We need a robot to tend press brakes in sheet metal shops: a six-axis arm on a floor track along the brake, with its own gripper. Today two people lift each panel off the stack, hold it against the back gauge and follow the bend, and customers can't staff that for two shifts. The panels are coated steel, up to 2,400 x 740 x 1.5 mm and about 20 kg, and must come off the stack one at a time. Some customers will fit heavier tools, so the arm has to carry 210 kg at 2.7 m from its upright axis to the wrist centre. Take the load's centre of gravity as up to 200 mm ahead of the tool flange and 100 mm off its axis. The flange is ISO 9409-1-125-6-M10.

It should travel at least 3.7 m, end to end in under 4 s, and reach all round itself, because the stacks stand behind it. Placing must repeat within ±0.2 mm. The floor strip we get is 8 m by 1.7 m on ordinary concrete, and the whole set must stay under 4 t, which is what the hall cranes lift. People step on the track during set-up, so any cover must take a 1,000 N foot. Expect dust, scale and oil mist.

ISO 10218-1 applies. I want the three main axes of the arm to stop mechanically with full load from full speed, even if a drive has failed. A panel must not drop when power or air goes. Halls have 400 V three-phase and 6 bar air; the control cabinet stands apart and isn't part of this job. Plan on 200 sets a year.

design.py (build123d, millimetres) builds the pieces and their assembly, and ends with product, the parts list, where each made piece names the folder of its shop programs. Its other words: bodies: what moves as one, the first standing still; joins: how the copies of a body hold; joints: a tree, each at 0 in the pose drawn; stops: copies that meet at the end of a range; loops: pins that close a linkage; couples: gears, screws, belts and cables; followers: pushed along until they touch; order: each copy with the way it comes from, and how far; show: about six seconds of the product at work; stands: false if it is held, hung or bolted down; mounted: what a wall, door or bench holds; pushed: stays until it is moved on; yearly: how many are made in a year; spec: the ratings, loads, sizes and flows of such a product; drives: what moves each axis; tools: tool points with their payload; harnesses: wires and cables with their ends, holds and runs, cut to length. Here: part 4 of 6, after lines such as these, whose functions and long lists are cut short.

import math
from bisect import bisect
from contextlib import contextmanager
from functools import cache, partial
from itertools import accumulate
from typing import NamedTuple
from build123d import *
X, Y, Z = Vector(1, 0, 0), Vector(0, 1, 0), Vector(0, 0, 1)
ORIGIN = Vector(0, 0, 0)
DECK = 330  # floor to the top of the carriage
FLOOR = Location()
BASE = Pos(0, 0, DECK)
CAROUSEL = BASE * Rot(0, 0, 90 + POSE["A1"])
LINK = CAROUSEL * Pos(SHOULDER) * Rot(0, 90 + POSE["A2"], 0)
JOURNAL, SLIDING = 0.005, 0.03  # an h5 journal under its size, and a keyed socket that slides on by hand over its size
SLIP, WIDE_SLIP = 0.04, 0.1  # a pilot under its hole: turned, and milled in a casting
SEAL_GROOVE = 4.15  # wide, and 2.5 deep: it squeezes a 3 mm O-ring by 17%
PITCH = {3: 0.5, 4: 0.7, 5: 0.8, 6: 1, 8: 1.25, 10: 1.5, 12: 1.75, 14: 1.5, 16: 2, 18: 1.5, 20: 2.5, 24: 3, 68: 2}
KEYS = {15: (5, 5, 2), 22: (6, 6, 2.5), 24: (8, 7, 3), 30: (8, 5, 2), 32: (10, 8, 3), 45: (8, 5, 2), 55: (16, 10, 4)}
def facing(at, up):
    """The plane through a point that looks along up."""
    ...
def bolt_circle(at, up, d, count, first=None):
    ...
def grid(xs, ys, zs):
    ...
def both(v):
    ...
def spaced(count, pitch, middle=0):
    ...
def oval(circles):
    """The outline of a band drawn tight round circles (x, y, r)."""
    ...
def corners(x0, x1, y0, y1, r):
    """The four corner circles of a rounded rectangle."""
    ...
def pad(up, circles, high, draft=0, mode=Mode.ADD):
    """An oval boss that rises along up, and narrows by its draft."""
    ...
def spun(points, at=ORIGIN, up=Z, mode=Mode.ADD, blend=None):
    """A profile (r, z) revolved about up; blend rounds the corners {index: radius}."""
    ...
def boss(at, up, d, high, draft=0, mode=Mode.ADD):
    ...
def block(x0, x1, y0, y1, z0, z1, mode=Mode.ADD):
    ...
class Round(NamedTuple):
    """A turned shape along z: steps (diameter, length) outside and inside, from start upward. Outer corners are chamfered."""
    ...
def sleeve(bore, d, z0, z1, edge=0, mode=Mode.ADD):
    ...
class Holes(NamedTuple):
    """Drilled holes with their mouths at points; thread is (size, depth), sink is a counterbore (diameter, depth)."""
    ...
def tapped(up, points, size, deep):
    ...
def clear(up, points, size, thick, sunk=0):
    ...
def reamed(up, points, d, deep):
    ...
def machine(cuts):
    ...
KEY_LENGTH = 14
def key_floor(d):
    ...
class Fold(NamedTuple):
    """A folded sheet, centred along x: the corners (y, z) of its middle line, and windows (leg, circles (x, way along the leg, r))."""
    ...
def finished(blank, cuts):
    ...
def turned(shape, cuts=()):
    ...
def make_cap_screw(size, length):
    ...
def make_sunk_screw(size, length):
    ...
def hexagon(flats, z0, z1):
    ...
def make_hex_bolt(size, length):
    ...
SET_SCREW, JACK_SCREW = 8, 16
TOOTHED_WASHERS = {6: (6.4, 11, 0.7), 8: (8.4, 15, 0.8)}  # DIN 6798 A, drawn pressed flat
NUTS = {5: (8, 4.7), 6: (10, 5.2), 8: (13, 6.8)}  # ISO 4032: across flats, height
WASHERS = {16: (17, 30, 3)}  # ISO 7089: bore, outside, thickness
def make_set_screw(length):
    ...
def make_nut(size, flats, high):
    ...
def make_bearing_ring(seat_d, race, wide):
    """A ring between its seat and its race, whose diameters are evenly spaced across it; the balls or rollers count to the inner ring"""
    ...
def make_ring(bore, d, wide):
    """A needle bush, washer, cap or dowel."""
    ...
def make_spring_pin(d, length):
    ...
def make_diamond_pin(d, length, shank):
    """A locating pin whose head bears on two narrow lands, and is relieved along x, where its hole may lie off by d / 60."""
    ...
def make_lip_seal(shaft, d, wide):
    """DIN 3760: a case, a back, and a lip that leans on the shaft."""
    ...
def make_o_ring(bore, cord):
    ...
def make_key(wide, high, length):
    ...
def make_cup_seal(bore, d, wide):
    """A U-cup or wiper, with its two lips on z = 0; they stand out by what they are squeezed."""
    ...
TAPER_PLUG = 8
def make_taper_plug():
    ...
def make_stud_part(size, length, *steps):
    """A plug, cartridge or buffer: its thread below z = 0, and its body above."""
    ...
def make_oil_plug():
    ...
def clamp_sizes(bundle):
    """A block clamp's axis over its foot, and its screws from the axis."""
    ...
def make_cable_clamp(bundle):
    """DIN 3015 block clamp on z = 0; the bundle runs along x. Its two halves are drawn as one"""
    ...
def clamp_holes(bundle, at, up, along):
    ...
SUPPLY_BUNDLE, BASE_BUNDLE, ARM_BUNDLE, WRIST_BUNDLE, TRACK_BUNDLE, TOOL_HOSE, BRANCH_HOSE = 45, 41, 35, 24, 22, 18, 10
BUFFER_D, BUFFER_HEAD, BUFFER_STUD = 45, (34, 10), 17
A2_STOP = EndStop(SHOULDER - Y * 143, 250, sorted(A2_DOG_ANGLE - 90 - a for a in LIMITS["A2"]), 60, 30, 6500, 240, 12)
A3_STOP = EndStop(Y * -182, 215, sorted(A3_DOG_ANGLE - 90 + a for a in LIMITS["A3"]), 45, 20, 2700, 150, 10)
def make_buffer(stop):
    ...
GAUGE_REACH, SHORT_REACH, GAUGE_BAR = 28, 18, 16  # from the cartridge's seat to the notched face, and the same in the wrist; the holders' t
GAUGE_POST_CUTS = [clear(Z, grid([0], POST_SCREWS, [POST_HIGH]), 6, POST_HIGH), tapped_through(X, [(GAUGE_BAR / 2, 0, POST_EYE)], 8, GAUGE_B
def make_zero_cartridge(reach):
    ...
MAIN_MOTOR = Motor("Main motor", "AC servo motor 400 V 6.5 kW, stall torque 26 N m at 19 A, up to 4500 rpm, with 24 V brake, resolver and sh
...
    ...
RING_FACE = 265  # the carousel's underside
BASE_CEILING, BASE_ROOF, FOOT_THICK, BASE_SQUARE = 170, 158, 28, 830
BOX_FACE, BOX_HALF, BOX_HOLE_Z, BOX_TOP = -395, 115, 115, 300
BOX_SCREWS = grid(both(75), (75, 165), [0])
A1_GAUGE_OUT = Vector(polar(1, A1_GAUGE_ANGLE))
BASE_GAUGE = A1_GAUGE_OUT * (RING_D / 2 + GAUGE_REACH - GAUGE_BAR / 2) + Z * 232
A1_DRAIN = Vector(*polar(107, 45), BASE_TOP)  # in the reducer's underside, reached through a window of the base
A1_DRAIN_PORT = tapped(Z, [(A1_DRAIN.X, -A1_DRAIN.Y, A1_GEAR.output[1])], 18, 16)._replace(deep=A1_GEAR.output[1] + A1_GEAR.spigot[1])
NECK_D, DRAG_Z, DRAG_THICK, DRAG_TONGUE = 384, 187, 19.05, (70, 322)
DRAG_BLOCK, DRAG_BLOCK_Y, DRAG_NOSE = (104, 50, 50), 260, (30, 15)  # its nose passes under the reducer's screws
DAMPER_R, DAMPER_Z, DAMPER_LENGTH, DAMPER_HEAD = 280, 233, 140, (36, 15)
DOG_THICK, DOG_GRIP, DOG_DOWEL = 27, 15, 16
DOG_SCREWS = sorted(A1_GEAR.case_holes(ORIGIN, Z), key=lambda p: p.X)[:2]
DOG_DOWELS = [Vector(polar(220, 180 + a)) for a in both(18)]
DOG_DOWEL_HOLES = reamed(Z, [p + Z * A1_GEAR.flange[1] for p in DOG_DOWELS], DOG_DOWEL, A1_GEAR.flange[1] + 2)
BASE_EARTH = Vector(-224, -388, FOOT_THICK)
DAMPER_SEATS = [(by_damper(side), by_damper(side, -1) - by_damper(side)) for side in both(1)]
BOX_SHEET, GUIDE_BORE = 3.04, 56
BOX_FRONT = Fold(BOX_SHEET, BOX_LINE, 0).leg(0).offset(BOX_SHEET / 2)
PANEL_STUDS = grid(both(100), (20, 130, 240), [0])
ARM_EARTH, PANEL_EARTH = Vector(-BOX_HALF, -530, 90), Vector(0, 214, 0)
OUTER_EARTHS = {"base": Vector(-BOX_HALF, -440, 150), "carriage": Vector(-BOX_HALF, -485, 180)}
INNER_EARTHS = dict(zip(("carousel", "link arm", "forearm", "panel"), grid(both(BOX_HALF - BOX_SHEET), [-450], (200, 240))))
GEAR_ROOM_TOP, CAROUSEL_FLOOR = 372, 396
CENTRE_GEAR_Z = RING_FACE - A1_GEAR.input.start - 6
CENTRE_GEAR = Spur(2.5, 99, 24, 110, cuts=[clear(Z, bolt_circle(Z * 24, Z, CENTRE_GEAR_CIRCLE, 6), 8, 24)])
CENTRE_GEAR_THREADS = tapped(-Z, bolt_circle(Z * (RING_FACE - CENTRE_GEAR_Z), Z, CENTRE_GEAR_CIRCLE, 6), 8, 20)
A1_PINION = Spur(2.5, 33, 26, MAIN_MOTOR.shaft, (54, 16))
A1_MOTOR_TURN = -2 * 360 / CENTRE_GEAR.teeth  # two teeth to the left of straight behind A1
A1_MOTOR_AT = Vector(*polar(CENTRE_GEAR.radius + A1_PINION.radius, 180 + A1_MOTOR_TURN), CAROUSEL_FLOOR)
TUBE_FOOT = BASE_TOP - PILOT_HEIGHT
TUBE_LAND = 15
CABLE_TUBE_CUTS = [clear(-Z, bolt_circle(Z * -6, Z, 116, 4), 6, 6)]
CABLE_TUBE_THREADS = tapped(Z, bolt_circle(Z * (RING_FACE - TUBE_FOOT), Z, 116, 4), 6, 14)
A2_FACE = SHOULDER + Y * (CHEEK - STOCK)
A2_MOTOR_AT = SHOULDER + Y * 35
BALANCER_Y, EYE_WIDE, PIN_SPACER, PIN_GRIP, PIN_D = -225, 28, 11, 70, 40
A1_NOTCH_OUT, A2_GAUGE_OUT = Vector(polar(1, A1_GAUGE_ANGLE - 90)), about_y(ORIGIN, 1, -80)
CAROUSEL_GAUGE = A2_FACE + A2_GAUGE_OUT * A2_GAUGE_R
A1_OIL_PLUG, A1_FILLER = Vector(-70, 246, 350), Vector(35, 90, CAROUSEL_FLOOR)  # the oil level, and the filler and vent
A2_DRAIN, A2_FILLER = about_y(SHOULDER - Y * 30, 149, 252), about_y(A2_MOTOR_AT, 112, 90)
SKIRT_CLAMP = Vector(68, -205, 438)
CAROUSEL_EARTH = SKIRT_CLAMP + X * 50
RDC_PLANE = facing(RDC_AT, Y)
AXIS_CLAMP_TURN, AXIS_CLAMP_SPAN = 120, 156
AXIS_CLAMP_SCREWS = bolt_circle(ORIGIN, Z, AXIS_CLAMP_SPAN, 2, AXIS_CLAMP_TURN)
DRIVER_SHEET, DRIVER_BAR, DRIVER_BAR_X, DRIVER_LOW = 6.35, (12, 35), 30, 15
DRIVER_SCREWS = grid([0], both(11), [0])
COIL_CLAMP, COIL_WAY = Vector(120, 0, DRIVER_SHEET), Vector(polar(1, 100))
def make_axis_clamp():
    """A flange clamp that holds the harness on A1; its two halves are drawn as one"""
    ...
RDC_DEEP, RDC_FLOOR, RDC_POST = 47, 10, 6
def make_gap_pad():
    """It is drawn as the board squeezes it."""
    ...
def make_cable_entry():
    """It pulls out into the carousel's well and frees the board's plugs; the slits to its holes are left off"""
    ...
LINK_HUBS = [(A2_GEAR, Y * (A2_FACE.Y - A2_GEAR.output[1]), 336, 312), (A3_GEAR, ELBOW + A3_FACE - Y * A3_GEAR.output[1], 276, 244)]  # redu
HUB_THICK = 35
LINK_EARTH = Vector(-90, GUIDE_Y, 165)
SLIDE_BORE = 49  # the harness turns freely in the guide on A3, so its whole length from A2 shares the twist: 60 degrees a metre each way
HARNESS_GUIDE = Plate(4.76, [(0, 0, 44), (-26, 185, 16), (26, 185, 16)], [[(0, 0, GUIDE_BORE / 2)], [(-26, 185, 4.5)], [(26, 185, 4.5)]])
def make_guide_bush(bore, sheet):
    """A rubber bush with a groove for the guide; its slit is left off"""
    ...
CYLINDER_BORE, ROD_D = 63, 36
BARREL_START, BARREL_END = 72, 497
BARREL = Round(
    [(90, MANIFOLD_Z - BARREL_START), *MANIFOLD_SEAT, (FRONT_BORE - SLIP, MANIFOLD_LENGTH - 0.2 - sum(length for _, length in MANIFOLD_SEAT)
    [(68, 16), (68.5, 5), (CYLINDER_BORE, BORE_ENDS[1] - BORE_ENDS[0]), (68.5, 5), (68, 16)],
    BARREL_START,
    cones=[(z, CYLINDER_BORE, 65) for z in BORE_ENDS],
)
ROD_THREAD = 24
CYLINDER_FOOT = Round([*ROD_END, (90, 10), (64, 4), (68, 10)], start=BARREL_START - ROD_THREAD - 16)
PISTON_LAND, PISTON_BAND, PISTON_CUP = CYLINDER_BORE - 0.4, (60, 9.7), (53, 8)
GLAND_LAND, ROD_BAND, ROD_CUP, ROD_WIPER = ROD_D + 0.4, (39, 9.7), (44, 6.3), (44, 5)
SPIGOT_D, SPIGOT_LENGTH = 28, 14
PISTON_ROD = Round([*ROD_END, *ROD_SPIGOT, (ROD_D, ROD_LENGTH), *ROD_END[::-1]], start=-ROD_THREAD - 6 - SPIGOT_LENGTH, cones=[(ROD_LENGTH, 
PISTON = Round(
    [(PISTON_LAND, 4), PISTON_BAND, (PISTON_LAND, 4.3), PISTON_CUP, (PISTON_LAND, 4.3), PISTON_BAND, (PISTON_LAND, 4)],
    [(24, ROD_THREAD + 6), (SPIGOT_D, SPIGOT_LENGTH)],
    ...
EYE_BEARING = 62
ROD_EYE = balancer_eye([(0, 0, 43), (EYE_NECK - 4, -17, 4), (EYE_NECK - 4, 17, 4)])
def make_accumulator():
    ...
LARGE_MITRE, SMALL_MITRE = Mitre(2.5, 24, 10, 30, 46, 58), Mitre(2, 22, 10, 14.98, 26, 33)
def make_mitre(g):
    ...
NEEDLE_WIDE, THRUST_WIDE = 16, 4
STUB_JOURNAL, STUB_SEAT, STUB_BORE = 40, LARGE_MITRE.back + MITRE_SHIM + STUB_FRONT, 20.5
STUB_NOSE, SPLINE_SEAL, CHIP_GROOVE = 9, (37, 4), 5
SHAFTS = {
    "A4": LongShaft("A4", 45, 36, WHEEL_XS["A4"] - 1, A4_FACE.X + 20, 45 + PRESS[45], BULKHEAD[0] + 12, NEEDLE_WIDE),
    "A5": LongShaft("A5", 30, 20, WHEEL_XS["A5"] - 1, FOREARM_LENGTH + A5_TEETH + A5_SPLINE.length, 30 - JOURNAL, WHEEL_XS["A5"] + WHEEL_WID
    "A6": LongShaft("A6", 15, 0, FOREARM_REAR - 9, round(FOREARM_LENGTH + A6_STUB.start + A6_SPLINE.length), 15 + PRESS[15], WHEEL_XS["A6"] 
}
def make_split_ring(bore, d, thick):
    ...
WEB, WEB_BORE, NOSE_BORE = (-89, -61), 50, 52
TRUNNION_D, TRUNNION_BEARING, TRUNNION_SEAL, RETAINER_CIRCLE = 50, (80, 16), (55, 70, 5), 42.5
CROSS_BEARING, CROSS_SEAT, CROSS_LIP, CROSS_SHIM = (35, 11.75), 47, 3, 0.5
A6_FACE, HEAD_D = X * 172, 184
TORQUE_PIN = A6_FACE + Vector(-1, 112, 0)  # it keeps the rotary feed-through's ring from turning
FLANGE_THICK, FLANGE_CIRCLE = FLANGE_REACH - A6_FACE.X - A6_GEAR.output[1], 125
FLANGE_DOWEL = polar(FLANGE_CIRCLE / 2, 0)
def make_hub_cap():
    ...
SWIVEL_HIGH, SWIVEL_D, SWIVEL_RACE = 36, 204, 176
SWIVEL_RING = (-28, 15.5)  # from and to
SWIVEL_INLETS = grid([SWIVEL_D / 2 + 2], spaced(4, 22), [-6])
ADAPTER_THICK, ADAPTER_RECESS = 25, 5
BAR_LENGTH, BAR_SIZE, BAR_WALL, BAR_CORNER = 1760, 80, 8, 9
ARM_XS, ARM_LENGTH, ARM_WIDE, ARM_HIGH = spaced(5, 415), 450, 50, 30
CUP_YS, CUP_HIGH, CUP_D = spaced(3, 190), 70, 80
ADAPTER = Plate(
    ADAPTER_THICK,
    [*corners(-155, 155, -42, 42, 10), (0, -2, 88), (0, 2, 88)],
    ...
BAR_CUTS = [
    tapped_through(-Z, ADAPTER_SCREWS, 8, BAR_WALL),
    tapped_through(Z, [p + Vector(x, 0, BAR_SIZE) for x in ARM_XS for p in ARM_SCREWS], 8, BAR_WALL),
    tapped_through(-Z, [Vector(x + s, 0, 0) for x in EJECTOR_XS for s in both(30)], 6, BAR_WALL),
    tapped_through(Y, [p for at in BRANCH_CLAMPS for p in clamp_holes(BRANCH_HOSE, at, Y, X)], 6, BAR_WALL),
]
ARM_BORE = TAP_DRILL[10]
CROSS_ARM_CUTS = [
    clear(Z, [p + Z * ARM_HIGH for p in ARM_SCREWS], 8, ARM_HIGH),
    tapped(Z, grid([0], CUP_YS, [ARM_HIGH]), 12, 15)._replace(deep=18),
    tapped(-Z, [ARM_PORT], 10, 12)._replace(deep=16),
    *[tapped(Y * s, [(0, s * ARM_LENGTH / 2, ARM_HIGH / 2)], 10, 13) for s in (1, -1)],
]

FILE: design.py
PANEL_SHEET = 1.52
PANEL = Fold(PANEL_SHEET, [(-350, PANEL_SHEET / 2), (330, PANEL_SHEET / 2), (330, 60)], 2400)


def make_swivel_rotor():
    start, rim = 1 - FLANGE_THICK, SWIVEL_RING[1] + 0.5
    outside = [(SWIVEL_RACE + 8, 4), (SWIVEL_RACE, rim - start - 4), (SWIVEL_D, SWIVEL_HIGH - ADAPTER_RECESS - rim), (160 - SLIP, ADAPTER_RECESS)]
    cuts = [clear(Z, bolt_circle(Z * SWIVEL_HIGH, Z, FLANGE_CIRCLE, 6), 10, SWIVEL_HIGH), reamed(-Z, [(*FLANGE_DOWEL, 0)], 10, 11), reamed(Z, [(*FLANGE_DOWEL, SWIVEL_HIGH)], 10, 11)]
    return turned(Round(outside, [(160 + WIDE_SLIP - SLIP, -start), (80, SWIVEL_HIGH)], start), cuts)


def make_swivel_ring():
    """Its port block and the fork for the torque pin lie on +x; its skirt covers the reducer's screws."""
    (start, end), groove = SWIVEL_RING, 0.9 - FLANGE_THICK
    inside = [(HEAD_D + 1, 8), (SWIVEL_RACE + 0.1, groove - start - 8), (SWIVEL_RACE + 8.1, 4.2), (SWIVEL_RACE + 0.1, end - groove - 4.2)]
    with BuildPart() as part:
        spun([(HEAD_D / 2 + 2, start), (SWIVEL_D / 2, start + 12), (SWIVEL_D / 2, end), *Round([], start=start, edge=0).contour(inside, -1)[::-1]], blend={1: 14})
        pad(-X, [(SWIVEL_INLETS[k], 11) for k in (0, -1)], 11)
        pad(Z, [((x, y, start + 1), r) for x, y, r in corners(HEAD_D / 2 + 2, TORQUE_PIN.Y + 10, -13, 13, 4)], 8)
        pad(Z, [((TORQUE_PIN.Y + x, 0, start), 5.2) for x in (-1, 15)], 10, mode=Mode.SUBTRACT)
    return part.part


def make_adapter():
    return finished(ADAPTER.blank(), ADAPTER.cuts)


def make_gripper_bar():
    with BuildPart() as part:
        with BuildSketch(Plane.YZ):
            with Locations((0, BAR_SIZE / 2)):
                RectangleRounded(BAR_SIZE, BAR_SIZE, BAR_CORNER)
                RectangleRounded(BAR_SIZE - 2 * BAR_WALL, BAR_SIZE - 2 * BAR_WALL, BAR_CORNER - BAR_WALL, mode=Mode.SUBTRACT)
        extrude(amount=BAR_LENGTH / 2, both=True)
        machine(BAR_CUTS)
    return part.part


def make_cross_arm():
    with BuildPart() as part:
        block(*both(ARM_WIDE / 2), *both(ARM_LENGTH / 2), 0, ARM_HIGH)
        boss((0, -ARM_LENGTH / 2, ARM_HIGH / 2), Y, ARM_BORE, ARM_LENGTH, mode=Mode.SUBTRACT)
        machine(CROSS_ARM_CUTS)
    return part.part


def make_panel():
    return PANEL.blank()


STEM_HIGH = 40


def make_cup_stem():
    with BuildPart() as part:
        Round([(12, 12), (20, 22), (12, STEM_HIGH - 30), (30, 8)], [(5, STEM_HIGH + 12)], -12).turn()
        hexagon(22, 0, 8)
        sleeve(0, 5, 0, 8, mode=Mode.SUBTRACT)
    return part.part


def make_suction_cup():
    r, h = CUP_D / 2, CUP_HIGH - STEM_HIGH
    with BuildPart() as part:
        spun([(2.5, 0), (20, 0), (r - 5, 9), (r - 14, 17), (r, h - 2), (r, h), (r - 5, h), (r - 20, 17), (r - 12, 9), (18, 5), (2.5, 5)])
    return part.part


EJECTOR_SIZE, VALVE_SIZE = (100, 64, 44), (180, 64, 46)


def air_block(size, screws):
    """An ejector or valve block: a body, its solenoids, and two screw holes."""
    long, wide, high = size
    with BuildPart() as part:
        extrude(oval(corners(*both(long / 2), *both(wide / 2), 4)), high, dir=Z)
        for x in spaced(int(screws / 14), 20):
            block(x - 8, x + 8, -26, 26, high, high + 14)
        machine([clear(Z, grid(both(screws), [0], [high]), 6, high, 10)])
    return part.part


# An ejector sucks while it has no current, and lets go only on a blow-off signal. If the air fails, its non-return valve keeps the vacuum.
# Its vacuum switch tells the controller whether the sheet is held
VACUUM_PORTS = tapped(-Y, grid(spaced(3, 30), [-EJECTOR_SIZE[1] / 2], [EJECTOR_SIZE[2] / 2]), 10, 11)


def make_ejector():
    return finished(air_block(EJECTOR_SIZE, 30), [VACUUM_PORTS])


def make_valve_block():
    return air_block(VALVE_SIZE, 80)


BAND_X, BAND_WIDE, BAND_EYE = 758, 30, 142


def make_hose_band():
    """A band clamp round the input housing, with an eye for the tool hose; its lock is left off"""
    with BuildPart() as part:
        sleeve(235, 245, 0, BAND_WIDE)
        extrude(oval([(0, BAND_EYE, 17), (-18, 121, 3), (18, 121, 3)]), BAND_WIDE, dir=Z)
        boss((0, BAND_EYE, 0), Z, TOOL_HOSE, BAND_WIDE, mode=Mode.SUBTRACT)
    return part.part


# ---------------------------------------------------------------- List of pieces

ORANGE, RED, BLACK, DARK, GREY, BLUE_GREY = "#e8682c paint", "#c4473e paint", "#17171b paint", "#2b2d36 paint", "#a9a7a4 paint", "#66748e paint"
IRON, CAST_ALLOY, ALLOY, S235, C45 = "ductile iron", "aluminium A356", "aluminium 6061-T6", "mild steel S235", "steel C45"
S355, TEMPERED, GEAR_STEEL = "structural steel S355", "alloy steel 42CrMo4", "case-hardening steel 16MnCr5"
MAKERS, PIECES = {}, {}


def made(material, finish, *names):
    for name in names:
        folder = name.lower().replace(" ", "_")
        MAKERS[name], PIECES[name] = globals()["make_" + folder], {"folder": folder, "material": material, "finish": finish}


def bought(name, maker, sold_as, finish=None, grams=None, material="steel", threads=()):
    MAKERS[name], PIECES[name] = maker, {"bought": sold_as}
    if finish:
        PIECES[name] |= {"finish": finish, "material": material} | ({"grams": round(grams)} if grams else {}) | ({"threads": list(threads)} if threads else {})
    return name


def thread(size, z0, z1, male=True, pitch=None):
    return {"male": male, "d": size, "pitch": pitch or PITCH[size], "from": [0, 0, z0], "to": [0, 0, z1]}


def threads_of(cuts):
    holes = [(h.thread, h.up, Vector(p)) for h in cuts if isinstance(h, Holes) and h.thread for p in h.points]
    return [{"male": False, "d": size, "pitch": PITCH[size], "from": list(p), "to": list(p - up * deep)} for (size, deep), up, p in holes]


made(S235, DARK, "Floor pad", "Sleeper", "Track beam", "Rack beam", "End plate", "Seat bearer", "Rail seat", "Rack seat", "Saddle", "Striker", "Jack block")
made(S235, RED, "Carriage", "Skirt", "Drive plate")
made(S235, GREY, "Chain bracket")
made(S355, GREY, "Rail cover")
made(S355, BLACK, "Drag ring", "Drag block")
made(S235, BLUE_GREY, "Walkway")
made(S235, "#8b8b9a paint", "Trough", "Weld plate")
made(S235, BLACK, "Box hood", "Box back", "Box side", "Harness guide", "Driver flange", "Driver bar", "Driver foot")
made(S235, "#4b4e58 paint", "Connector panel")
made(S235, "zinc steel", "End washer", "Pin washer", "Retainer", "Stub retainer", "Gauge post")
made("rubber NBR", "black rubber", "Wiper")
made("PP", "black plastic", "Glide mat")
made(C45, "blackened steel", "Rack", "Pin collar", "Gland", "Piston", "A1 dog")
made(C45, BLACK, "Barrel", "Rear eye", "Rod eye")
made(IRON, BLACK, "Manifold")
made(TEMPERED, BLACK, "Cylinder foot")
made(GEAR_STEEL, "steel", "Track pinion", "Centre gear", "A1 pinion", "Wrist pinion", "A4 pinion", "A6 pinion", "A4 wheel", "A5 wheel", "A6 wheel", "Cross gear", "Idler gear", "Idler pin")
made(TEMPERED, "steel", "Cable tube", "Balancer pin", "A3 shaft", "A4 shaft", "A5 shaft", "A6 shaft", "A5 stub", "A6 stub", "Cross shaft", "Tool flange")
made(TEMPERED, "chrome", "Piston rod")
made(IRON, BLACK, "Base")
made(IRON, ORANGE, "Carousel", "Link arm", "Tilting housing", "Fork cheek")
made(CAST_ALLOY, ORANGE, "Forearm", "Input housing", "Wrist body", "Wrist collar", "Oval cover")
made(ALLOY, ORANGE, "Motor plate")
made(C45, ORANGE, "Trunnion cover")
made(CAST_ALLOY, BLACK, "Resolver box")
made(ALLOY, "aluminium", "Adapter", "Gripper bar", "Cross arm")
made("FR4", "green", "Converter board")
PIECES["Barrel"]["threads"] = [thread(68, z, z + 16, False) for z in (BARREL.start, BARREL.end - 16)]
PIECES["Cylinder foot"]["threads"] = [thread(24, CYLINDER_FOOT.start, CYLINDER_FOOT.start + ROD_THREAD), thread(68, BARREL_START + 4, BARREL_START + 14)]
PIECES["Gland"]["threads"] = [thread(68, BARREL_END - 14, BARREL_END - 4)]
PIECES["Piston rod"]["threads"] = [thread(24, z, z + ROD_THREAD) for z in (PISTON_ROD.start, PISTON_ROD.end - ROD_THREAD)]
PIECES["Piston"]["threads"] = [thread(24, PISTON.start, -SPIGOT_LENGTH, False)]
PIECES["Rear eye"]["threads"] = PIECES["Rod eye"]["threads"] = threads_of(ROD_EYE.cuts)

GUIDE = "profile rail guide size 45, four flanged ball blocks with wipers and long-term lubrication units"
CHAIN = "closed energy chain 170 x 64, radius 115, pitch 67, heavy links that span 3.5 m with sag, with three reverse-bend links and end brackets"
GEARBOX = "planetary gearbox 10:1, size 160, 450 N m, with a long output housing"
bought("Rail", make_rail, GUIDE, "steel", 61000)
bought("Guide block", make_guide_block, GUIDE, "steel", 2800, threads=threads_of([BLOCK_THREADS]))
bought("Gearbox case", make_gearbox_case, GEARBOX, "aluminium", 14000, threads=threads_of(GEARBOX_THREADS))
bought("Gearbox output", make_gearbox_output, GEARBOX, "steel", 5500, threads=threads_of([GEARBOX_END_THREAD]))
bought("Gearbox input", make_gearbox_input, GEARBOX, "steel", 1500)
bought("Absorber", partial(make_stud_part, 24, 30, (52, 140), (20, ABSORBER_REACH - 160), (48, 20)), "hydraulic shock absorber, 70 stroke, 3000 J, M24 stud", "blackened steel", 2300, threads=[thread(24, 0, -30)])
bought("Limit switch", make_limit_switch, "inductive limit switch 24 V PNP, 10 mm range, M12 socket, on its foot plate", "#24242a plastic", 130, "PBT")
bought("Chain lower run", partial(make_energy_chain, Keep.BOTTOM), CHAIN, "#8a93a6 plastic", material="PA6-GF30")
bought("Chain upper run", partial(make_energy_chain, Keep.TOP), CHAIN, "#8a93a6 plastic", material="PA6-GF30")
bought("Anchor", make_anchor, "bonded floor anchor M20 with nut and washer", "zinc steel")
bought("Trough anchor", make_trough_anchor, "floor anchor 10 with a flanged head", "zinc steel")
PIECES[bought("Panel", make_panel, "work piece: coated steel panel 2400 x 740 x 1.5", "#c9c8cc paint")]["prop"] = True
bought("Sunk screw", partial(make_sunk_screw, 16, 55), "countersunk screw ISO 10642 M16x55", "blackened steel", threads=[thread(16, -12, -55)])
bought("Set screw", partial(make_set_screw, SET_SCREW), f"ISO4026 M6x{SET_SCREW}")
bought("Jack screw", partial(make_set_screw, JACK_SCREW), f"ISO4026 M6x{JACK_SCREW}")
bought("Rail bed", make_rail_bed, "pourable epoxy chocking resin, 1.4 l", "#2b2d36 plastic", 2200, "epoxy resin")
bought("Rack bed", make_rack_bed, "pourable epoxy chocking resin, 1.1 l", "#2b2d36 plastic", 1660, "epoxy resin")
bought("Rack oiler", make_rack_oiler, "automatic lubricator 60 ml with feed tube, M14x1.5", "#24242a plastic", 180, "PA6", [thread(14, 0, -12)])
bought("Taper plug", make_taper_plug, "magnetic taper plug DIN 906 M14x1.5", "zinc steel", threads=[thread(14, 0, -TAPER_PLUG)])
bought("Oil plug", make_oil_plug, "magnetic oil plug M18x1.5 with sealing ring", "zinc steel", threads=[thread(18, 0, -12)])
bought("Zero cartridge", partial(make_zero_cartridge, GAUGE_REACH), "gauge cartridge M8 with sprung pin, 5 stroke, and cap", "steel", threads=[thread(8, 0, -12)])
bought("Short zero cartridge", partial(make_zero_cartridge, SHORT_REACH), "gauge cartridge M8 with short sprung pin, 5 stroke, and cap", "steel", threads=[thread(8, 0, -12)])
bought("Buffer", partial(make_buffer, A2_STOP), A2_STOP.sold_as, "blackened steel", 450, threads=[thread(A2_STOP.stud, 0, -BUFFER_STUD)])
bought("Elbow buffer", partial(make_buffer, A3_STOP), A3_STOP.sold_as, "blackened steel", 270, threads=[thread(A3_STOP.stud, 0, -BUFFER_STUD)])
DAMPER = "one-shot crush damper 50 x 140, 90 stroke, 7500 J, 100 kN, M12 stud"
bought("Crush damper", partial(make_stud_part, 12, 17, (50, DAMPER_LENGTH - DAMPER_HEAD[1]), DAMPER_HEAD), DAMPER, "blackened steel", 750, threads=[thread(12, 0, -17)])
bought("Dog dowel", partial(make_spring_pin, DOG_DOWEL, 55), "heavy slotted spring pin ISO 8752 16 x 55", "steel", material="spring steel")
bought("Wrist buffer", partial(make_stud_part, 5, 6, (20, 6)), "polyurethane buffer 20 x 6, M5 stud", "black rubber", 6, threads=[thread(5, 0, -6)])
bought("Axis clamp", make_axis_clamp, "split flange cable clamp", "black plastic", material="PA6")
bought("Cable entry", make_cable_entry, "slit cable grommet 108 x 84 for seven cables", "black rubber", material="rubber")
bought("Guide bush", partial(make_guide_bush, ARM_BUNDLE, HARNESS_GUIDE.thick), f"split cable bush {GUIDE_BORE} x {ARM_BUNDLE}", "black rubber", material="rubber")
bought("Slide bush", partial(make_guide_bush, SLIDE_BORE, HARNESS_GUIDE.thick), f"split cable bush {GUIDE_BORE} x {SLIDE_BORE}, polyurethane", "black rubber", material="TPU")
bought("Box bush", partial(make_guide_bush, BASE_BUNDLE, BOX_SHEET), f"split cable bush {GUIDE_BORE} x {BASE_BUNDLE}", "black rubber", material="rubber")
bought("Accumulator", make_accumulator, "diaphragm accumulator 0.75 l, 250 bar, M18x1.5", "#3a3f4a paint", 3200, threads=[thread(18, 0, -12)])
bought("Filling valve", partial(make_stud_part, 14, 11, (19, 8), (14, 16)), "hydraulic filling valve M14x1.5, 400 bar", "zinc steel", threads=[thread(14, 0, -11)])
bought("Pressure gauge", partial(make_stud_part, 14, 11, (19, 8), (40, 18)), "pressure gauge 250 bar with rupture disc, M14x1.5", "steel", 90, threads=[thread(14, 0, -11)])
bought("Piston seal", partial(make_cup_seal, PISTON_CUP[0], CYLINDER_BORE, PISTON_CUP[1] - 0.2), "piston U-cup 63x53x8, polyurethane, with back-up ring, 400 bar", "blue plastic", material="TPU")
bought("Rod seal", partial(make_cup_seal, ROD_D, ROD_CUP[0], ROD_CUP[1] - 0.2), "rod U-cup 36x44x6.3, polyurethane, with back-up ring, 400 bar", "blue plastic", material="TPU")
bought("Rod wiper", partial(make_cup_seal, ROD_D, ROD_WIPER[0], ROD_WIPER[1] - 0.2), "rod wiper 36x44x5, polyurethane", "blue plastic", material="TPU")
bought("Piston band", partial(make_split_ring, PISTON_BAND[0], CYLINDER_BORE - SLIP, PISTON_BAND[1] - 0.2), "guide strip 9.5 x 1.5, bronze-filled PTFE, cut from the roll for a 63 piston", "brown plastic", material="PTFE")
bought("Rod band", partial(make_split_ring, ROD_D + SLIP, ROD_BAND[0], ROD_BAND[1] - 0.2), "guide strip 9.5 x 1.5, bronze-filled PTFE, cut from the roll for a 36 rod", "brown plastic", material="PTFE")
PIECES["Piston band"]["flexible"] = PIECES["Rod band"]["flexible"] = True
bought("Large mitre gear", partial(make_mitre, LARGE_MITRE), "hardened mitre gear, module 2.5, 24 teeth, bore 30 with keyway", "steel")
bought("Small mitre gear", partial(make_mitre, SMALL_MITRE), "case-hardened and ground mitre gear, module 2, 22 teeth, face 10, bore 15 P7 with keyway", "steel")
bought("Small needle bush", partial(make_ring, 15.03, 21.02, NEEDLE_WIDE), "sealed needle bearing HK1516-2RS", "steel", 15)
bought("Open needle bush", partial(make_ring, 15.03, 21.02, NEEDLE_WIDE), "needle bearing HK1516", "steel", 15)
bought("Large needle bush", partial(make_ring, 30.03, 37.03, NEEDLE_WIDE), "sealed needle bearing HK3016-2RS", "steel", 31)
bought("Stub needle bearing", partial(make_ring, STUB_JOURNAL + 0.03, WEB_BORE + 0.03, 20), "needle bearing NK40/20", "steel", 83)
bought("Thrust bearing", partial(make_ring, 15.1, 28, THRUST_WIDE), "needle thrust bearing AXK1528 with two washers", "steel", 11)
bought("Stub seal", partial(make_ring, 15, 21, 3), "shaft sealing ring G15x21x3", "black rubber", material="rubber NBR")
bought("Spline seal", partial(make_ring, SHAFTS["A5"].d, *SPLINE_SEAL), "shaft sealing ring G30x37x4", "black rubber", material="rubber NBR")
bought("Shaft washer", partial(make_ring, 5.3, 20, 2), "shaft end washer 5.3x20x2", "steel")
bought("Gear washer", partial(make_ring, 6.4, 35, 2.5), "hardened shaft end washer 6.4x35x2.5", "steel")
bought("Hub cap", make_hub_cap, "domed sealing cap 140, NBR on steel", ORANGE, 160, "rubber NBR")
bought("Nose cap", partial(make_ring, 0, NOSE_BORE + 0.02, 7), "sealing cap 52x7, NBR on steel", "black rubber", 20)
bought("Board spacer", partial(make_ring, 3.2, 6, RDC_POST), "spacer 3.2x6x6", "white plastic", material="PA6")
bought("Gap pad", make_gap_pad, "self-adhesive thermal gap pad 13 x 13 x 7, soft silicone, 6 W/m K", "#7d8896 rubber", 3, "silicone")
bought("Valve block", make_valve_block, "valve terminal 24 V 6 bar, five bistable valves, bus node with two IO-Link ports", "#24242a plastic", 900, "aluminium")
bought("Hose band", make_hose_band, "band clamp 235 with hose eye", "white paint", material="aluminium")
SWIVEL = "rotary feed-through for a robot flange ISO 9409-1-125, two air passages 10 bar and a slip ring with eight ways 24 V 1 A"
bought("Swivel ring", make_swivel_ring, SWIVEL, ORANGE, 1100, "aluminium")
bought("Swivel rotor", make_swivel_rotor, SWIVEL, "aluminium", 2400, "aluminium")
EJECTOR = "compact vacuum ejector 24 V 6 bar, IO-Link, with normally open suction valve, normally closed blow-off valve, non-return valve and vacuum switch"
bought("Ejector", make_ejector, EJECTOR, "#24242a plastic", 560, "aluminium", threads_of([VACUUM_PORTS]))
bought("Cup stem", make_cup_stem, "bellows suction cup 80 NBR on a sprung stem M12, with a flow valve", "aluminium", 110, threads=[thread(12, 0, -12)])
bought("Suction cup", make_suction_cup, PIECES["Cup stem"]["bought"], "#d9653b rubber", 40, "rubber NBR")
bought("Bore plug", partial(make_stud_part, 10, 8, (14, 4)), "sealing plug M10", "brass", material="brass", threads=[thread(10, 0, -8)])
bought("Hose fitting", partial(turned, Round([(10, 8), (14, 16)], [(5, 24)], -8)), "push-in fitting M10 for 6 mm hose", "brass", material="brass", threads=[thread(10, 0, -8)])

# ---------------------------------------------------------------- Places, joins and order of assembly

PLACES, BODIES, JOINS, ORDER, NAMED = {}, {"track": []}, [], [], {}


def where(frame, point):
    return (frame * Pos(Vector(point))).position


def aim(frame, way):
    return where(frame, way) - frame.position


def seat(frame, at, up, x=None):
    """A place in a frame, with its z along up."""
    return frame * (facing(at, up) if x is None else Plane(at, x_dir=x, z_dir=up)).location


def copy_of(name, owner, place):
    PLACES.setdefault(name, []).append(place)
    BODIES.setdefault(owner, []).append(label := f"{name}-{len(PLACES[name])}")
    return label


def put(copies, way, travel):
    ORDER.append({"put": list(copies), "from": way, "travel": travel})
    return copies


def from_aside(move):
    """The last step's copies come in from the side before they go down into their holes."""
    ORDER[-1]["path"] = [ORDER[-1].pop("from") * ORDER[-1].pop("travel"), move]


def fit(name, owner, place, travel=60, way=Z):
    """One copy, brought in along its own z unless another way is given."""
    return put([copy_of(name, owner, place)], aim(place, way), travel)[0]


def fit_all(name, owner, places, travel=60, way=Z):
    return put([copy_of(name, owner, place) for place in places], aim(places[0], way), travel)


def join(how, first, *others):
    JOINS.extend([first, other, how] for other in others)
    return first

@contextmanager
def group(name, way=None, travel=None, path=None):
    """What is fitted within is built aside, and then brought in as one."""
    start = len(ORDER)
    yield
    ORDER[start:] = [{"group": name, "steps": ORDER[start:]}, {"put": ["@" + name]} | ({"path": path} if path else {"from": way, "travel": travel})]


def screws(size, length, owner, frame, points, up, lift=0):
    name = bought(f"Screw M{size}x{length}", partial(make_cap_screw, size, length), f"ISO4762 M{size}x{length}")
    return fit_all(name, owner, [seat(frame, Vector(p) + up * lift, up) for p in points], length + 2 - min(lift, 0))


def bolts(size, length, owner, frame, points, up, lift=0):
    name = bought(f"Bolt M{size}x{length}", partial(make_hex_bolt, size, length), f"ISO4017 M{size}x{length}")
    return fit_all(name, owner, [seat(frame, Vector(p) + up * lift, up) for p in points], length + 2)


def weld_studs(size, length, owner, frame, points, up, host, flange=0):
    shape = Round([*[(2 * size, flange)] * bool(flange), (size, length - flange)], edge=0)
    name = bought(f"Weld stud M{size}x{length}", partial(turned, shape), f"weld stud M{size}x{length}" + " with a wide flange" * bool(flange), "steel", material=S235, threads=[thread(size, flange, length)])
    return [join("weld", stud, host) for stud in fit_all(name, owner, [seat(frame, p, up) for p in points], 10)]


def nuts(size, owner, frame, points, up, lift):
    name = bought(f"Nut M{size}", partial(make_nut, size, *NUTS[size]), f"ISO4032 M{size}")
    return fit_all(name, owner, [seat(frame, Vector(p) + up * lift, up) for p in points], 14)


def washers(size, owner, frame, points, up):
    name = bought(f"Washer M{size}", partial(make_ring, *WASHERS[size]), f"ISO7089 M{size}")
    return fit_all(name, owner, [seat(frame, p, up) for p in points], 14)


EARTHS, LUG_THICK = {}, 1


def earth_stud(label, owner, frame, at, up, out, host, size=8):
    """A stud that is left bare of paint, with a nut for the earth wire's ring."""
    (stud,) = weld_studs(size, 10, owner, frame, [at], up, host)
    nuts(size, owner, frame, [at], up, LUG_THICK)
    EARTHS[label] = {"on": stud, "by": f"ring M{size}", "at": where(frame, at), "out": aim(frame, out), "row": aim(frame, up)}


def earth_screw(label, owner, frame, at, up, out, size=6):
    """A screw that holds only an earth wire's ring, over a toothed washer on a face that is left bare of paint."""
    washer = bought(f"Toothed washer M{size}", partial(make_ring, *TOOTHED_WASHERS[size]), f"serrated lock washer DIN 6798 A {TOOTHED_WASHERS[size][0]}", "zinc steel")
    fit(washer, owner, seat(frame, at, up), 10)
    top = at + up * TOOTHED_WASHERS[size][2]
    (screw,) = screws(size, 2 * size, owner, frame, [top], up, LUG_THICK)
    EARTHS[label] = {"on": screw, "by": f"ring M{size}", "at": where(frame, top), "out": aim(frame, out), "row": aim(frame, up)}


def motor_pinion(name, gear, axis, place, way):
    label = join("press", put([copy_of(name, f"{axis} rotor", place)], way, 60)[0], NAMED[axis, "rotor"])
    fit("Set screw", f"{axis} rotor", seat(place, (-gear.bore / 2 - SET_SCREW, 0, gear.set_screw[0].points[0][2]), -X), 15)
    return label


def dowels(d, length, owner, frame, points, up, sunk, host):
    name = bought(f"Dowel {d}x{length}", partial(make_ring, 0, d, length), f"ISO2338 {d}x{length}")
    for pin in fit_all(name, owner, [seat(frame, Vector(p) - up * sunk, up) for p in points], sunk + 5):
        join("press", pin, host)


def diamond_pin(d, length, owner, frame, at, up, sunk, host, datum=ORIGIN):
    """It leaves its distance from the datum free."""
    name = bought(f"Diamond pin {d}x{length}", partial(make_diamond_pin, d, length, sunk - 1), f"hardened and ground dowel {d} p6 x {length} with a diamond head", "steel")
    join("press", fit(name, owner, seat(frame, Vector(at) - up * sunk, up, Vector(at) - Vector(datum)), sunk + 5), host)


def locating_pins(d, length, owner, frame, points, up, sunk, host):
    first, second = points
    dowels(d, length, owner, frame, [first], up, sunk, host)
    diamond_pin(d, length, owner, frame, second, up, sunk, host, first)


def lip_seal(sizes, owner, place, host, travel=40, way=Z):
    """Seals, like dowels and keys, are drawn without the oversize by which they grip"""
    name = bought("Lip seal {}x{}x{}".format(*sizes), partial(make_lip_seal, *sizes), "shaft seal DIN 3760 {}x{}x{} FKM".format(*sizes), "black rubber", material="rubber FKM")
    return join("press", fit(name, owner, place, travel, way), host)


def o_ring(bore, owner, place):
    name = bought(f"O-ring {bore}x3", partial(make_o_ring, bore, 3), f"ORING {bore}x3")
    return fit(name, owner, place, 30)


# bore, outside, width, the diameters on which the rings meet, and what it is sold as
BEARINGS = {
    "6002": (15, 32, 9, (20.4, 20.4), "BEARING 6002"),
    "6909": (45, 68.02, 12, (53, 61, 61, 53), "ball bearing 6909-2RS C3, 45x68x12"),
    "30202": (15, CROSS_BEARING[0] - SLIDING, CROSS_BEARING[1], (24, 30), "tapered roller bearing 30202, 15x35x11.75"),  # its cup slides in an H7 seat
    "NU1010": (TRUNNION_D, TRUNNION_BEARING[0] + 0.02, TRUNNION_BEARING[1], (57.5, 57.5), "cylindrical roller bearing NU1010, 50x80x16"),
    "GE40": (PIN_D, EYE_BEARING + 0.02, EYE_WIDE, (53, 53), "spherical plain bearing GE40-UK-2RS, 40x62x28, maintenance-free with PTFE fabric, sealed"),  # its outer ring is 22 wide, and ball-shaped inside
}


def bearing(code, inner_owner, outer_owner, place, travel=40, way=Z):
    bore, d, wide, race, sold_as = BEARINGS[code]
    finish = None if sold_as.startswith("BEARING") else "steel"
    rings = [bought(f"Bearing {code} {ring}", partial(make_bearing_ring, *sizes, wide), sold_as, finish) for ring, sizes in (("inner ring", (bore, race)), ("outer ring", (d, [v + 0.06 for v in race])))]
    return put([copy_of(ring, owner, place) for ring, owner in zip(rings, (inner_owner, outer_owner))], aim(place, way), travel)


HOLDS = {}


def cable_clamp(label, bundle, owner, frame, at, up, along, bite=10):
    high = clamp_sizes(bundle)[0]
    name = bought(f"Cable clamp {bundle}", partial(make_cable_clamp, bundle), f"split block clamp DIN 3015, {bundle} bore", "black plastic", material="PA6")
    HOLDS[label] = {"by": fit(name, owner, seat(frame, at, up, along), 20), "at": where(frame, at + up * high), "along": aim(frame, along)}
    screws(6, 5 * round((2 * high + bite) / 5), owner, frame, clamp_holes(bundle, at, up, along), up, 2 * high)


SOCKETS = {}
# The wrist is a differential: A4 carries the A5 and A6 shafts round, and A5 carries the A6 spur gears round, so the parts behind them turn by a sum.
CARRIED = {axis: f"{axis} rotor bearings" for axis in ("A5", "A6")}
TILTED = {part: f"A6 {part} tilt" for part in ("cross shaft", "shaft", "rotor")}


def motor(axis, m, owner, place, swivel, phase=0):
    """A motor with all that it comes with; swivel turns its two sockets from pointing at the flange."""
    part = lambda word, maker, finish, share: bought(f"{m.name} {word}", maker, m.sold_as, finish, 1000 * m.kg * share)
    copies = [copy_of(part("case", partial(make_motor_case, m), BLACK, 0.2), owner, place), copy_of(part("rotor", partial(make_motor_rotor, m), "steel", 0.19), f"{axis} rotor", place * Rot(0, 0, phase))]
    for word, bore, d, wide, levels, share in motor_inside(m):
        name = part(word, partial(make_ring, bore, d, wide), "copper" if word == "stator" else "steel", share)
        of = {"outer ring": CARRIED.get(axis, owner), "inner ring": TILTED["rotor"] if axis == "A6" else f"{axis} rotor"}.get(word, owner)
        copies += [copy_of(name, of, place * Pos(0, 0, z)) for z in levels]
    for kind, foot, d, plug, turn in zip(("power", "resolver"), m.sockets, (m.power_socket, m.socket), m.plugs, swivel):
        socket = seat(place, foot, X, -Z) * Rot(0, 0, turn)
        copies.append(copy_of(part("socket" if d == m.socket else "power socket", partial(make_motor_socket, d), "nickel", 0.005), owner, socket))
        SOCKETS[axis, kind] = {"on": copies[-1], "by": plug, "at": where(socket, socket_mouth(d)), "out": aim(socket, X), "keyed": f"{kind} insert, marked {axis}"}
    NAMED[axis, "motor"], NAMED[axis, "rotor"] = copies[:2]
    return put(copies, aim(place, Z), 380)


def motor_screws(m, length, owner, place):
    screws(m.screw, length, owner, place, m.holes(ORIGIN, Z), Z, m.flange)


def reducer(g, case, carrier, drive, case_cuts=(), carrier_cuts=(), input_cuts=()):
    """A reducer with all that it comes with; case, carrier and drive are each (body, place)."""
    part = lambda word, maker, finish, share, cuts=(): bought(f"{g.axis} reducer {word}", maker, g.sold_as, finish, 1000 * g.kg * share, threads=threads_of(cuts))
    copies = [
        copy_of(part("case", partial(make_reducer_case, g, case_cuts), BLACK if g is A1_GEAR else ORANGE, 0.34), *case),
        copy_of(part("carrier", partial(make_reducer_carrier, g, carrier_cuts), "steel", 0.57, [g.output_threads, *carrier_cuts]), *carrier),
        copy_of(part("input", partial(make_reducer_input, g, input_cuts), "steel", 0, input_cuts), *drive),
        copy_of(part("seal", partial(make_ring, g.seal[0] + 0.06, *g.seal[1:]), "black rubber", 0.002), case[0], case[1] * Pos(0, 0, g.output[1] - 2 - g.seal[2])),
        *[copy_of(part("bearing", partial(make_ring, *g.race), "steel", 0), case[0], case[1] * Pos(0, 0, z)) for z in reducer_levels(g)],
    ]
    ring = bought(f"{g.axis} reducer O-ring", partial(make_o_ring, g.spigot[0] - 5, 3), g.sold_as, "black rubber", material="rubber FKM")
    copies.append(copy_of(ring, case[0], case[1] * Pos(0, 0, -SPIGOT_LAND - SEAL_GROOVE / 2)))
    NAMED[g.axis, "case"], NAMED[g.axis, "carrier"], NAMED[g.axis, "input"] = copies[:3]
    return put(copies, aim(case[1], Z), 200)


def case_screws(g, length, owner, place):
    screws(g.case_bolts[2], length, owner, place, g.case_holes(ORIGIN, Z), Z, g.flange[1])


def key(owner, shaft_place, d, z, shaft, length=KEY_LENGTH):
    wide, high, _ = KEYS[d]
    name = bought(f"Key {wide}x{length}", partial(make_key, wide, high, length), f"parallel key DIN 6885 A {wide}x{high}x{length}", "steel")
    return join("press", fit(name, owner, shaft_place * Pos(key_floor(d), 0, z), 8, X), shaft)


def shim(bore, d, thick, owner, place, travel=40, way=Z):
    name = bought(f"Shim {bore}x{d}x{thick}", partial(turned, Round([(d - 0.1, thick)], [(bore + 0.1, thick)], edge=0)), f"shim and support rings DIN 988 {bore}x{d}, stacked to about {thick}", "steel")
    return fit(name, owner, place, travel, way)


def end_stops(name, owner, frame, stop):
    for at, up in stop.seats:
        fit(name, owner, seat(frame, at, up), 30)


def gauge_post(owner, frame, at, up, outward):
    place = seat(frame, at, up, outward)
    with group(f"gauge on the {owner}", aim(place, Z), 30):
        fit("Gauge post", owner, place)
        fit("Zero cartridge", owner, seat(place, GAUGE_POST_CUTS[1].points[0], X), GAUGE_REACH)
    screws(6, 70, owner, place, GAUGE_POST_CUTS[0].points, Z)


def resin_bed(name, place, host):
    ORDER.append({"put": [join("glue", copy_of(name, "track", place), host)], "in_place": "poured"})


def assemble_track():
    fit_all("Floor pad", "track", [Pos(p) for p in grid(SLEEPER_XS, both(FOOT_Y), [0])])
    with group("track frame", Z, 100):
        sleepers = fit_all("Sleeper", "track", [Pos(x, 0, SLEEPER_TOP - SLEEPER.thick) for x in SLEEPER_XS])
        beams = [fit(name, "track", Pos(TRACK_MIDDLE, side * BEAM_Y, SLEEPER_TOP) * Rot(0, 0, 90 - 90 * side)) for name, side in (("Rack beam", 1), ("Track beam", -1))]
        for copy in beams:  # MAG fillet welds
            join("weld", copy, *sleepers)
        bearer = Pos(TRACK_MIDDLE, BEAM_Y - (BEAM_WIDE + SEAT_BEARER[1]) / 2, BEAM_TOP - RACK_SEAT_HIGH - BED - SEAT_BEARER[2])
        join("weld", fit("Seat bearer", "track", bearer, 20, -Y), beams[0])  # stitched along its underside
        ends = [seat(FLOOR, X * (TRACK_MIDDLE + side * TRACK_LENGTH / 2), X * side, Y * side) for side in (1, -1)]
        for end in ends:
            join("weld", fit("End plate", "track", end), *beams)
        earth_stud("track", "track", ends[0], (-160, 130, END_THICK), Z, -Y, "End plate-1")
    bolts(16, 50, "track", FLOOR, grid([x + LEVELLER_X for x in SLEEPER_XS], both(FOOT_Y), [FLOOR_PAD.thick]), Z, 50)
    fit_all("Anchor", "track", [Pos(p + X * ANCHOR_X) for p in grid(SLEEPER_XS, both(FOOT_Y), [0])])
    for side, host in zip((1, -1), beams):
        line = Pos(TRACK_MIDDLE, side * RAIL_Y, BEAM_TOP) * Rot(0, 0, 90 - 90 * side)
        fit_all("Rail seat", "track", [line * Pos(x, 0, BED) for x in SEAT_XS])
        fit_all("Jack screw", "track", [line * Pos(x, 0, JACK_SCREW) * Pos(p) for x in SEAT_XS for p in SEAT_JACKS], 30)
        screws(8, 25, "track", line, [p + X * x for x in SEAT_XS for p in SEAT_SCREWS], Z, BED + SEAT_TOP - SEAT_SINK)
        resin_bed("Rail bed", line, host)
    line = Pos(TRACK_MIDDLE, RACK_SEAT_Y, BEAM_TOP - RACK_SEAT_HIGH)
    fit_all("Rack seat", "track", [line * Pos(X * x) for x in RACK_XS])
    for up, jacks in ((Z, RACK_SEAT_LIFTS), (-Y, RACK_SEAT_JACKS)):
        fit_all("Jack screw", "track", [seat(line, p + X * x + up * (JACK_SCREW - BED), up) for x in RACK_XS for p in jacks], RACK_SEAT_HIGH + 10)
    screws(10, 40, "track", line, [p + X * x for x in RACK_XS for p in RACK_SEAT_SCREWS], -Y, -10)
    resin_bed("Rack bed", line, beams[0])
    for k, middle in enumerate(SHEET_XS):
        switches = [Pos(middle + x, SWITCH_Y, SLEEPER_TOP + WALKWAY_TOP) * Rot(0, 0, 180 * (x < 0)) for sheet, x in SWITCHES if sheet == k]
        with group(f"walkway {k + 1}", Z, 250):
            walkway = fit("Walkway", "track", Pos(middle, 0, SLEEPER_TOP))
            for place in switches:
                join("weld", fit("Weld plate", "track", place * Pos(0, 0, -FLOOR_SHEET - WELD_PLATE.thick), 120, -Z), walkway)
        screws(6, 16, "track", FLOOR, grid(spaced(2, 960, middle), FLOOR_SCREW_YS, [SLEEPER_TOP]), Z, FLOOR_SHEET)
        for place in switches:
            fit("Limit switch", "track", place)
            screws(6, 16, "track", place, SWITCH_SCREWS, Z, 6)
    for y in both(RAIL_Y):
        rail = Pos(TRACK_MIDDLE, y, RAIL_FOOT)
        _, *blocks = put([copy_of("Rail", "track", rail), *[copy_of("Guide block", "carriage", Pos(x, y, RAIL_FOOT)) for x in BLOCK_XS]], Z, 120)
        covered = [x for x in RAIL_XS if any(abs(TRACK_MIDDLE + x - at) < 85 for at in BLOCK_XS)]
        for xs in ([x for x in RAIL_XS if x not in covered], covered):
            screws(12, 35, "track", rail, grid(xs, [0], [RAIL_HIGH - RAIL_SINK]), Z)
        ORDER[-1]["aside"] = {copy: X * 250 for copy in blocks}
    for x in RACK_XS:
        place = Pos(TRACK_MIDDLE + x, RACK_Y, BEAM_TOP)
        fit("Rack", "track", place)
        screws(10, 45, "track", place, RACK_CUTS[0].points, Z, -11)
    for end in ends:
        fit("Absorber", "track", seat(end, Y * ABSORBER_Z, -Z), 30)
    for place in SADDLE_PLACES:
        place = Pos(0, 0, RAIL_FOOT + BLOCK_HIGH) * place
        fit("Saddle", "carriage", place)
        screws(12, 30, "carriage", place, SADDLE.cuts[1].points, Z, -13)
    for place in [Pos(x, 0, BEAM_TOP) * Rot(0, 0, turn) for turn in (0, 180) for x in SHEET_XS]:
        fit("Rail cover", "track", place, 150)
        screws(8, 16, "track", place, grid(COVER_SCREW_XS, [COVER_SCREW_Y], [COVER_SHEET]), Z)
    anchor = Pos(CHAIN_FIXED_X + 45, CHAIN_Y, TROUGH_SHEET)
    with group("trough", Z, 150):
        first, middle, last = (fit("Trough", "track", Pos(x, CHAIN_Y, 0), 150) for x in TROUGH_XS)
        join("weld", middle, first, last, fit("Weld plate", "track", anchor, 120))  # MAG; the butt welds are ground flush for the chain
        weld_studs(8, 15, "track", Pos(TROUGH_XS[1], CHAIN_Y, 0), TROUGH_STUDS, Z, middle, STUD_FLANGE)
        earth_stud("trough", "track", FLOOR, (TROUGH_XS[2] + TROUGH_LENGTH / 2 - 150, CHAIN_Y, TROUGH_SHEET), Z, X, last)
    fit_all("Trough anchor", "track", [Pos(x, CHAIN_Y, 0) * Pos(p) for x in TROUGH_XS for p in TROUGH_ANCHORS], 120)
    cable_clamp("trough", SUPPLY_BUNDLE, "track", anchor, Z * WELD_PLATE.thick, Z, -X, 7)


def assemble_carriage():
    with group("carriage", Z, 300):
        fit("Carriage", "carriage", Pos(0, 0, DECK_UNDER))
        locating_pins(20, 60, "carriage", BASE, BASE_PINS, Z, 28, "Carriage-1")
        for side, y in ((-1, -DECK_HALF), (1, DECK_HALF + SKIRT.thick)):
            fit("Skirt", "carriage", seat(FLOOR, Y * y, -Y), way=Z * -side)
            screws(8, 30, "carriage", FLOOR, grid(SKIRT_XS, [side * DECK_HALF], [DECK - DECK_THICK / 2]), Y * side, SKIRT.thick)
        fit_all("Striker", "carriage", [Pos(x, 0, DECK_UNDER - STRIKER_HIGH) for x in STRIKER_XS], way=-Z)
        fit_all("Sunk screw", "carriage", [BASE * Pos(p - Z * 1.2) for p in STRIKER_SCREWS], 62)
    fit_all("Sunk screw", "carriage", [BASE * Pos(p - Z * 1.2) for p in SADDLE_SCREWS], 62)
    for side, x in zip((-1, 1), DECK_ENDS):
        place = seat(FLOOR, (x, 0, DECK - DECK_THICK / 2), X * side, Y * side)
        fit("Wiper", "carriage", place)
        screws(6, 16, "carriage", place, grid(APRON_YS, [0], [WIPER.thick]), Z)
    drive = Pos(DRIVE_AT + Z * GEARBOX_Z)
    mesh = Rot(0, 0, 90 + math.degrees((DRIVE_AT.X - TRACK_MIDDLE) / TRACK_PINION.radius))
    with group("track drive", Z, 250):
        fit("Drive plate", "carriage", BASE * Pos(DRIVE_AT))
        put([copy_of("Gearbox case", "carriage", drive), copy_of("Gearbox output", "track pinion", drive * mesh), copy_of("Gearbox input", "track rotor", drive)], Z, 220)
        screws(10, 35, "carriage", drive, GEARBOX_THREADS[0].points, -Z, DRIVE_PLATE.thick)
        pinion = Pos(DRIVE_AT + Z * PINION_Z) * mesh
        fit("Track pinion", "track pinion", pinion, way=-Z)
        fit("End washer", "track pinion", seat(pinion, ORIGIN, -Z))
        screws(12, 30, "track pinion", pinion, [ORIGIN], -Z, END_WASHER.thick)
    washers(16, "carriage", drive, DRIVE_BOLTS, Z)
    screws(16, 45, "carriage", drive, DRIVE_BOLTS, Z, WASHERS[16][-1])
    jack = BASE * Pos(JACK_AT)
    fit("Jack block", "carriage", jack)
    screws(12, 50, "carriage", jack, JACK_CUTS[0].points, Z)
    bolts(12, 100, "carriage", jack, [(p.X, DRIVE_AT.Y - 190 - JACK_AT.Y, p.Z) for p in JACK_SCREWS], -Y, 100)
    top = drive * Pos(0, 0, GEARBOX_HIGH)
    motor("track", MAIN_MOTOR, "carriage", top, (0, 0))
    motor_screws(MAIN_MOTOR, 35, "carriage", top)
    bracket = BASE * Pos(CHAIN_BRACKET_X, 0, 0)
    fit("Chain bracket", "carriage", bracket)
    screws(10, 20, "carriage", bracket, grid(both(40), [CHAIN_BRACKET_Y], [SHELF_SHEET]), Z)
    put([copy_of("Chain lower run", "track", Pos(0, CHAIN_Y, 0)), copy_of("Chain upper run", "carriage", Pos(0, CHAIN_Y, 0))], Z, 150)
    nuts(8, "track", Pos(TROUGH_XS[1], CHAIN_Y, 0), TROUGH_STUDS, Z, 6)
    from_aside(Z * 105)
    ORDER[-1]["path"].append(Y * -300)
    screws(6, 12, "carriage", bracket, CHAIN_SCREWS, Z, 6)
    cable_clamp("shelf", SUPPLY_BUNDLE, "carriage", bracket, SHELF_CLAMP, Z, -X, 6)
    cable_clamp("deck", TRACK_BUNDLE, "carriage", BASE, DECK_CLAMP, Z, Y)


DRIVER = CAROUSEL * Rot(0, 0, AXIS_CLAMP_TURN + 90)


def assemble_coil_driver():
    level = lambda z: DRIVER * Pos(0, 0, z)
    bar = level(DRIVER_LOW + DRIVER_SHEET) * Pos(DRIVER_BAR_X, 0, 0)
    with group("coil driver", Z, 750):  # MAG fillet welds
        join("weld", fit("Driver bar", "carousel", bar), fit("Driver flange", "carousel", level(CAROUSEL_FLOOR)))
    top = CAROUSEL * Pos(0, 0, CAROUSEL_FLOOR + DRIVER_SHEET)
    HOLDS["A1"] = {"by": fit("Axis clamp", "carousel", top), "at": where(top, Z * 10), "along": Z}
    screws(6, 25, "carousel", top, AXIS_CLAMP_SCREWS, Z, 10)
    with group("driver foot", -Z, 60):
        fit("Driver foot", "carousel", level(DRIVER_LOW))
        cable_clamp("coil", BASE_BUNDLE, "carousel", level(DRIVER_LOW), COIL_CLAMP, Z, COIL_WAY, 7)
    screws(6, 20, "carousel", bar, DRIVER_SCREWS, -Z, DRIVER_SHEET)


def assemble_base():
    gear = Z * RING_FACE
    join("rests", fit("Glide mat", "carriage", BASE), "Carriage-1")
    with group("base and carousel", Z, 100):
        case, carrier = seat(CAROUSEL, gear, -Z), seat(BASE, gear, -Z)
        reducer(A1_GEAR, ("carousel", case), ("carriage", carrier), ("A1 input", case), [DOG_DOWEL_HOLES], [CABLE_TUBE_THREADS, A1_DRAIN_PORT], [CENTRE_GEAR_THREADS])
        centre = CAROUSEL * Pos(0, 0, CENTRE_GEAR_Z)
        fit("Centre gear", "A1 input", centre)
        screws(8, 40, "A1 input", centre, CENTRE_GEAR.cuts[0].points, Z)
        fit("Carousel", "carousel", CAROUSEL, 150)
        screws(12, 55, "carousel", case, [p for p in A1_GEAR.case_holes(ORIGIN, Z) if p not in DOG_SCREWS], Z, A1_GEAR.flange[1])
        for pin in fit_all("Dog dowel", "carousel", [case * Pos(p + Z * 2) * Rot(0, 0, 90) for p in DOG_DOWELS]):
            join("press", pin, NAMED["A1", "case"])
        fit("A1 dog", "carousel", case * Pos(0, 0, A1_GEAR.flange[1]))
        screws(12, 70, "carousel", case, DOG_SCREWS, Z, A1_GEAR.flange[1] + DOG_GRIP)
        lip_seal((CABLE_TUBE_D, 120, 10), "carousel", CAROUSEL * Pos(0, 0, CAROUSEL_FLOOR - 13), "Carousel-1")
        tube = BASE * Pos(0, 0, TUBE_FOOT)
        with group("cable tube", -Z, 220):
            fit("Cable tube", "carriage", tube)
            o_ring(CABLE_TUBE_D - 5, "carriage", tube * Pos(0, 0, TUBE_LAND + SEAL_GROOVE / 2))
        screws(6, 16, "carriage", tube, CABLE_TUBE_CUTS[0].points, -Z)
        fit("Oil plug", "carriage", seat(BASE, A1_DRAIN, -Z), 20)
        with group("base", -Z, 100):
            fit("Base", "carriage", BASE)
            with group("drag ring", Z, 120):  # MAG fillet welds
                ring = BASE * Pos(0, 0, DRAG_Z)
                join("weld", fit("Drag ring", "drag ring", ring), fit("Drag block", "drag ring", seat(ring, (0, DRAG_BLOCK_Y, DRAG_THICK), Z, Y)))
            NAMED["A1", "dampers"] = [fit("Crush damper", "carriage", seat(BASE, at, up), 30) for at, up in DAMPER_SEATS]
            post = seat(BASE, BASE_GAUGE, Z, A1_GAUGE_OUT)
            fit("Gauge post", "carriage", post, 30)
            screws(6, 70, "carriage", post, GAUGE_POST_CUTS[0].points, Z)
        screws(16, 60, "carriage", BASE, A1_GEAR.output_holes(Z * BASE_CEILING, Z), -Z)
        fit("Zero cartridge", "carriage", seat(post, GAUGE_POST_CUTS[1].points[0], X), GAUGE_REACH)  # once the dog has passed the post
        assemble_coil_driver()
    for side in (X, Y, -X, -Y):
        bolts(24, 60, "carriage", BASE, [p for p in BASE_BOLTS if p.dot(side) > 300], Z, FOOT_THICK)
        from_aside(side * 220)
    fit("Rack oiler", "carriage", BASE * Pos(OILER_AT), 120)
    fit("Oil plug", "carousel", seat(CAROUSEL, A1_OIL_PLUG, Y))
    fit("Oil plug", "carousel", CAROUSEL * Pos(A1_FILLER), 20)
    from_aside(aim(CAROUSEL, X * -100))
    ORDER[-1]["path"].append(Z * 450)
    panel = BASE * BOX_FRONT.location
    with group("connector box", -Y, 100):
        hood = fit("Box hood", "carriage", BASE)
        back = join("weld", fit("Box back", "carriage", seat(BASE, Y * BOX_FACE, -Y), way=-Z), hood)
        for x, way in ((-BOX_HALF, -Z), (BOX_HALF - BOX_SHEET, Z)):  # TIG corner welds
            join("weld", fit("Box side", "carriage", seat(BASE, X * x, X), way=way), hood, back)
        weld_studs(5, 10, "carriage", panel, PANEL_STUDS, Z, hood)
        earth_stud("arm", "carriage", BASE, ARM_EARTH, -X, -Y, "Box side-1")
        for label, at in OUTER_EARTHS.items():
            earth_stud(f"{label} stud", "carriage", BASE, at, -X, -Z, "Box side-1")
        for label, at in INNER_EARTHS.items():
            earth_stud(f"{label} stud", "carriage", BASE, at, X * -math.copysign(1, at.X), -Y, f"Box side-{1 + (at.X > 0)}", 6)
        bush = seat(BASE, (0, BOX_FACE, BOX_HOLE_Z), -Y)
        HOLDS["box"] = {"by": fit("Box bush", "carriage", bush, 30, -Z), "at": where(bush, Z * 1.5), "along": Y}
    screws(8, 16, "carriage", BASE, [(p.X, BOX_FACE, p.Y) for p in BOX_SCREWS], -Y, BOX_SHEET)
    earth_screw("base", "carriage", BASE, BASE_EARTH, Z, -Y, 8)
    earth_screw("carriage", "carriage", BASE, DECK_EARTH, Z, X, 8)

def assemble_carousel():
    earth_screw("carousel", "carousel", CAROUSEL, CAROUSEL_EARTH, Z, -Y)
    place = seat(CAROUSEL, A1_MOTOR_AT, Z, Y)
    with group("A1 motor", Z, 450):
        motor("A1", MAIN_MOTOR, "carousel", place, (-90, -90), A1_MOTOR_TURN - 90)
        motor_pinion("A1 pinion", A1_PINION, "A1", CAROUSEL * Pos(A1_MOTOR_AT.X, A1_MOTOR_AT.Y, CENTRE_GEAR_Z - 1) * Rot(0, 0, A1_MOTOR_TURN), -Z)
    motor_screws(MAIN_MOTOR, 30, "carousel", place)
    cable_clamp("skirt", ARM_BUNDLE, "carousel", CAROUSEL, SKIRT_CLAMP, Z, -Y)
    fit("Cable entry", "carousel", CAROUSEL * RDC_PLANE.location, 25)
    from_aside(Z * 250)
    case = seat(CAROUSEL, A2_FACE, -Y)
    place = seat(CAROUSEL, A2_MOTOR_AT, Y, -X)
    lip_seal((50, 68, 8), "carousel", place * Pos(0, 0, -22), "Carousel-1")
    reducer(A2_GEAR, ("carousel", case), ("link arm", seat(LINK, Y * A2_FACE.Y, -Y)), ("A2 rotor", case))
    case_screws(A2_GEAR, 50, "carousel", case)
    fit_all("Oil plug", "carousel", [seat(CAROUSEL, at, Y) for at in (A2_DRAIN, A2_FILLER)], 320)
    motor("A2", MAIN_MOTOR, "carousel", place, (-55, -55), 180)
    motor_screws(MAIN_MOTOR, 35, "carousel", place)
    end_stops("Buffer", "carousel", CAROUSEL, A2_STOP)
    gauge_post("carousel", CAROUSEL, CAROUSEL_GAUGE, -Y, A2_GAUGE_OUT)
    fit("Link arm", "link arm", LINK, 120, -Y)
    screws(16, 60, "link arm", LINK, A2_GEAR.output_holes(LINK_HUBS[0][1], Y), -Y, HUB_THICK)
    earth_screw("link arm", "link arm", LINK, LINK_EARTH, -Y, -Z)
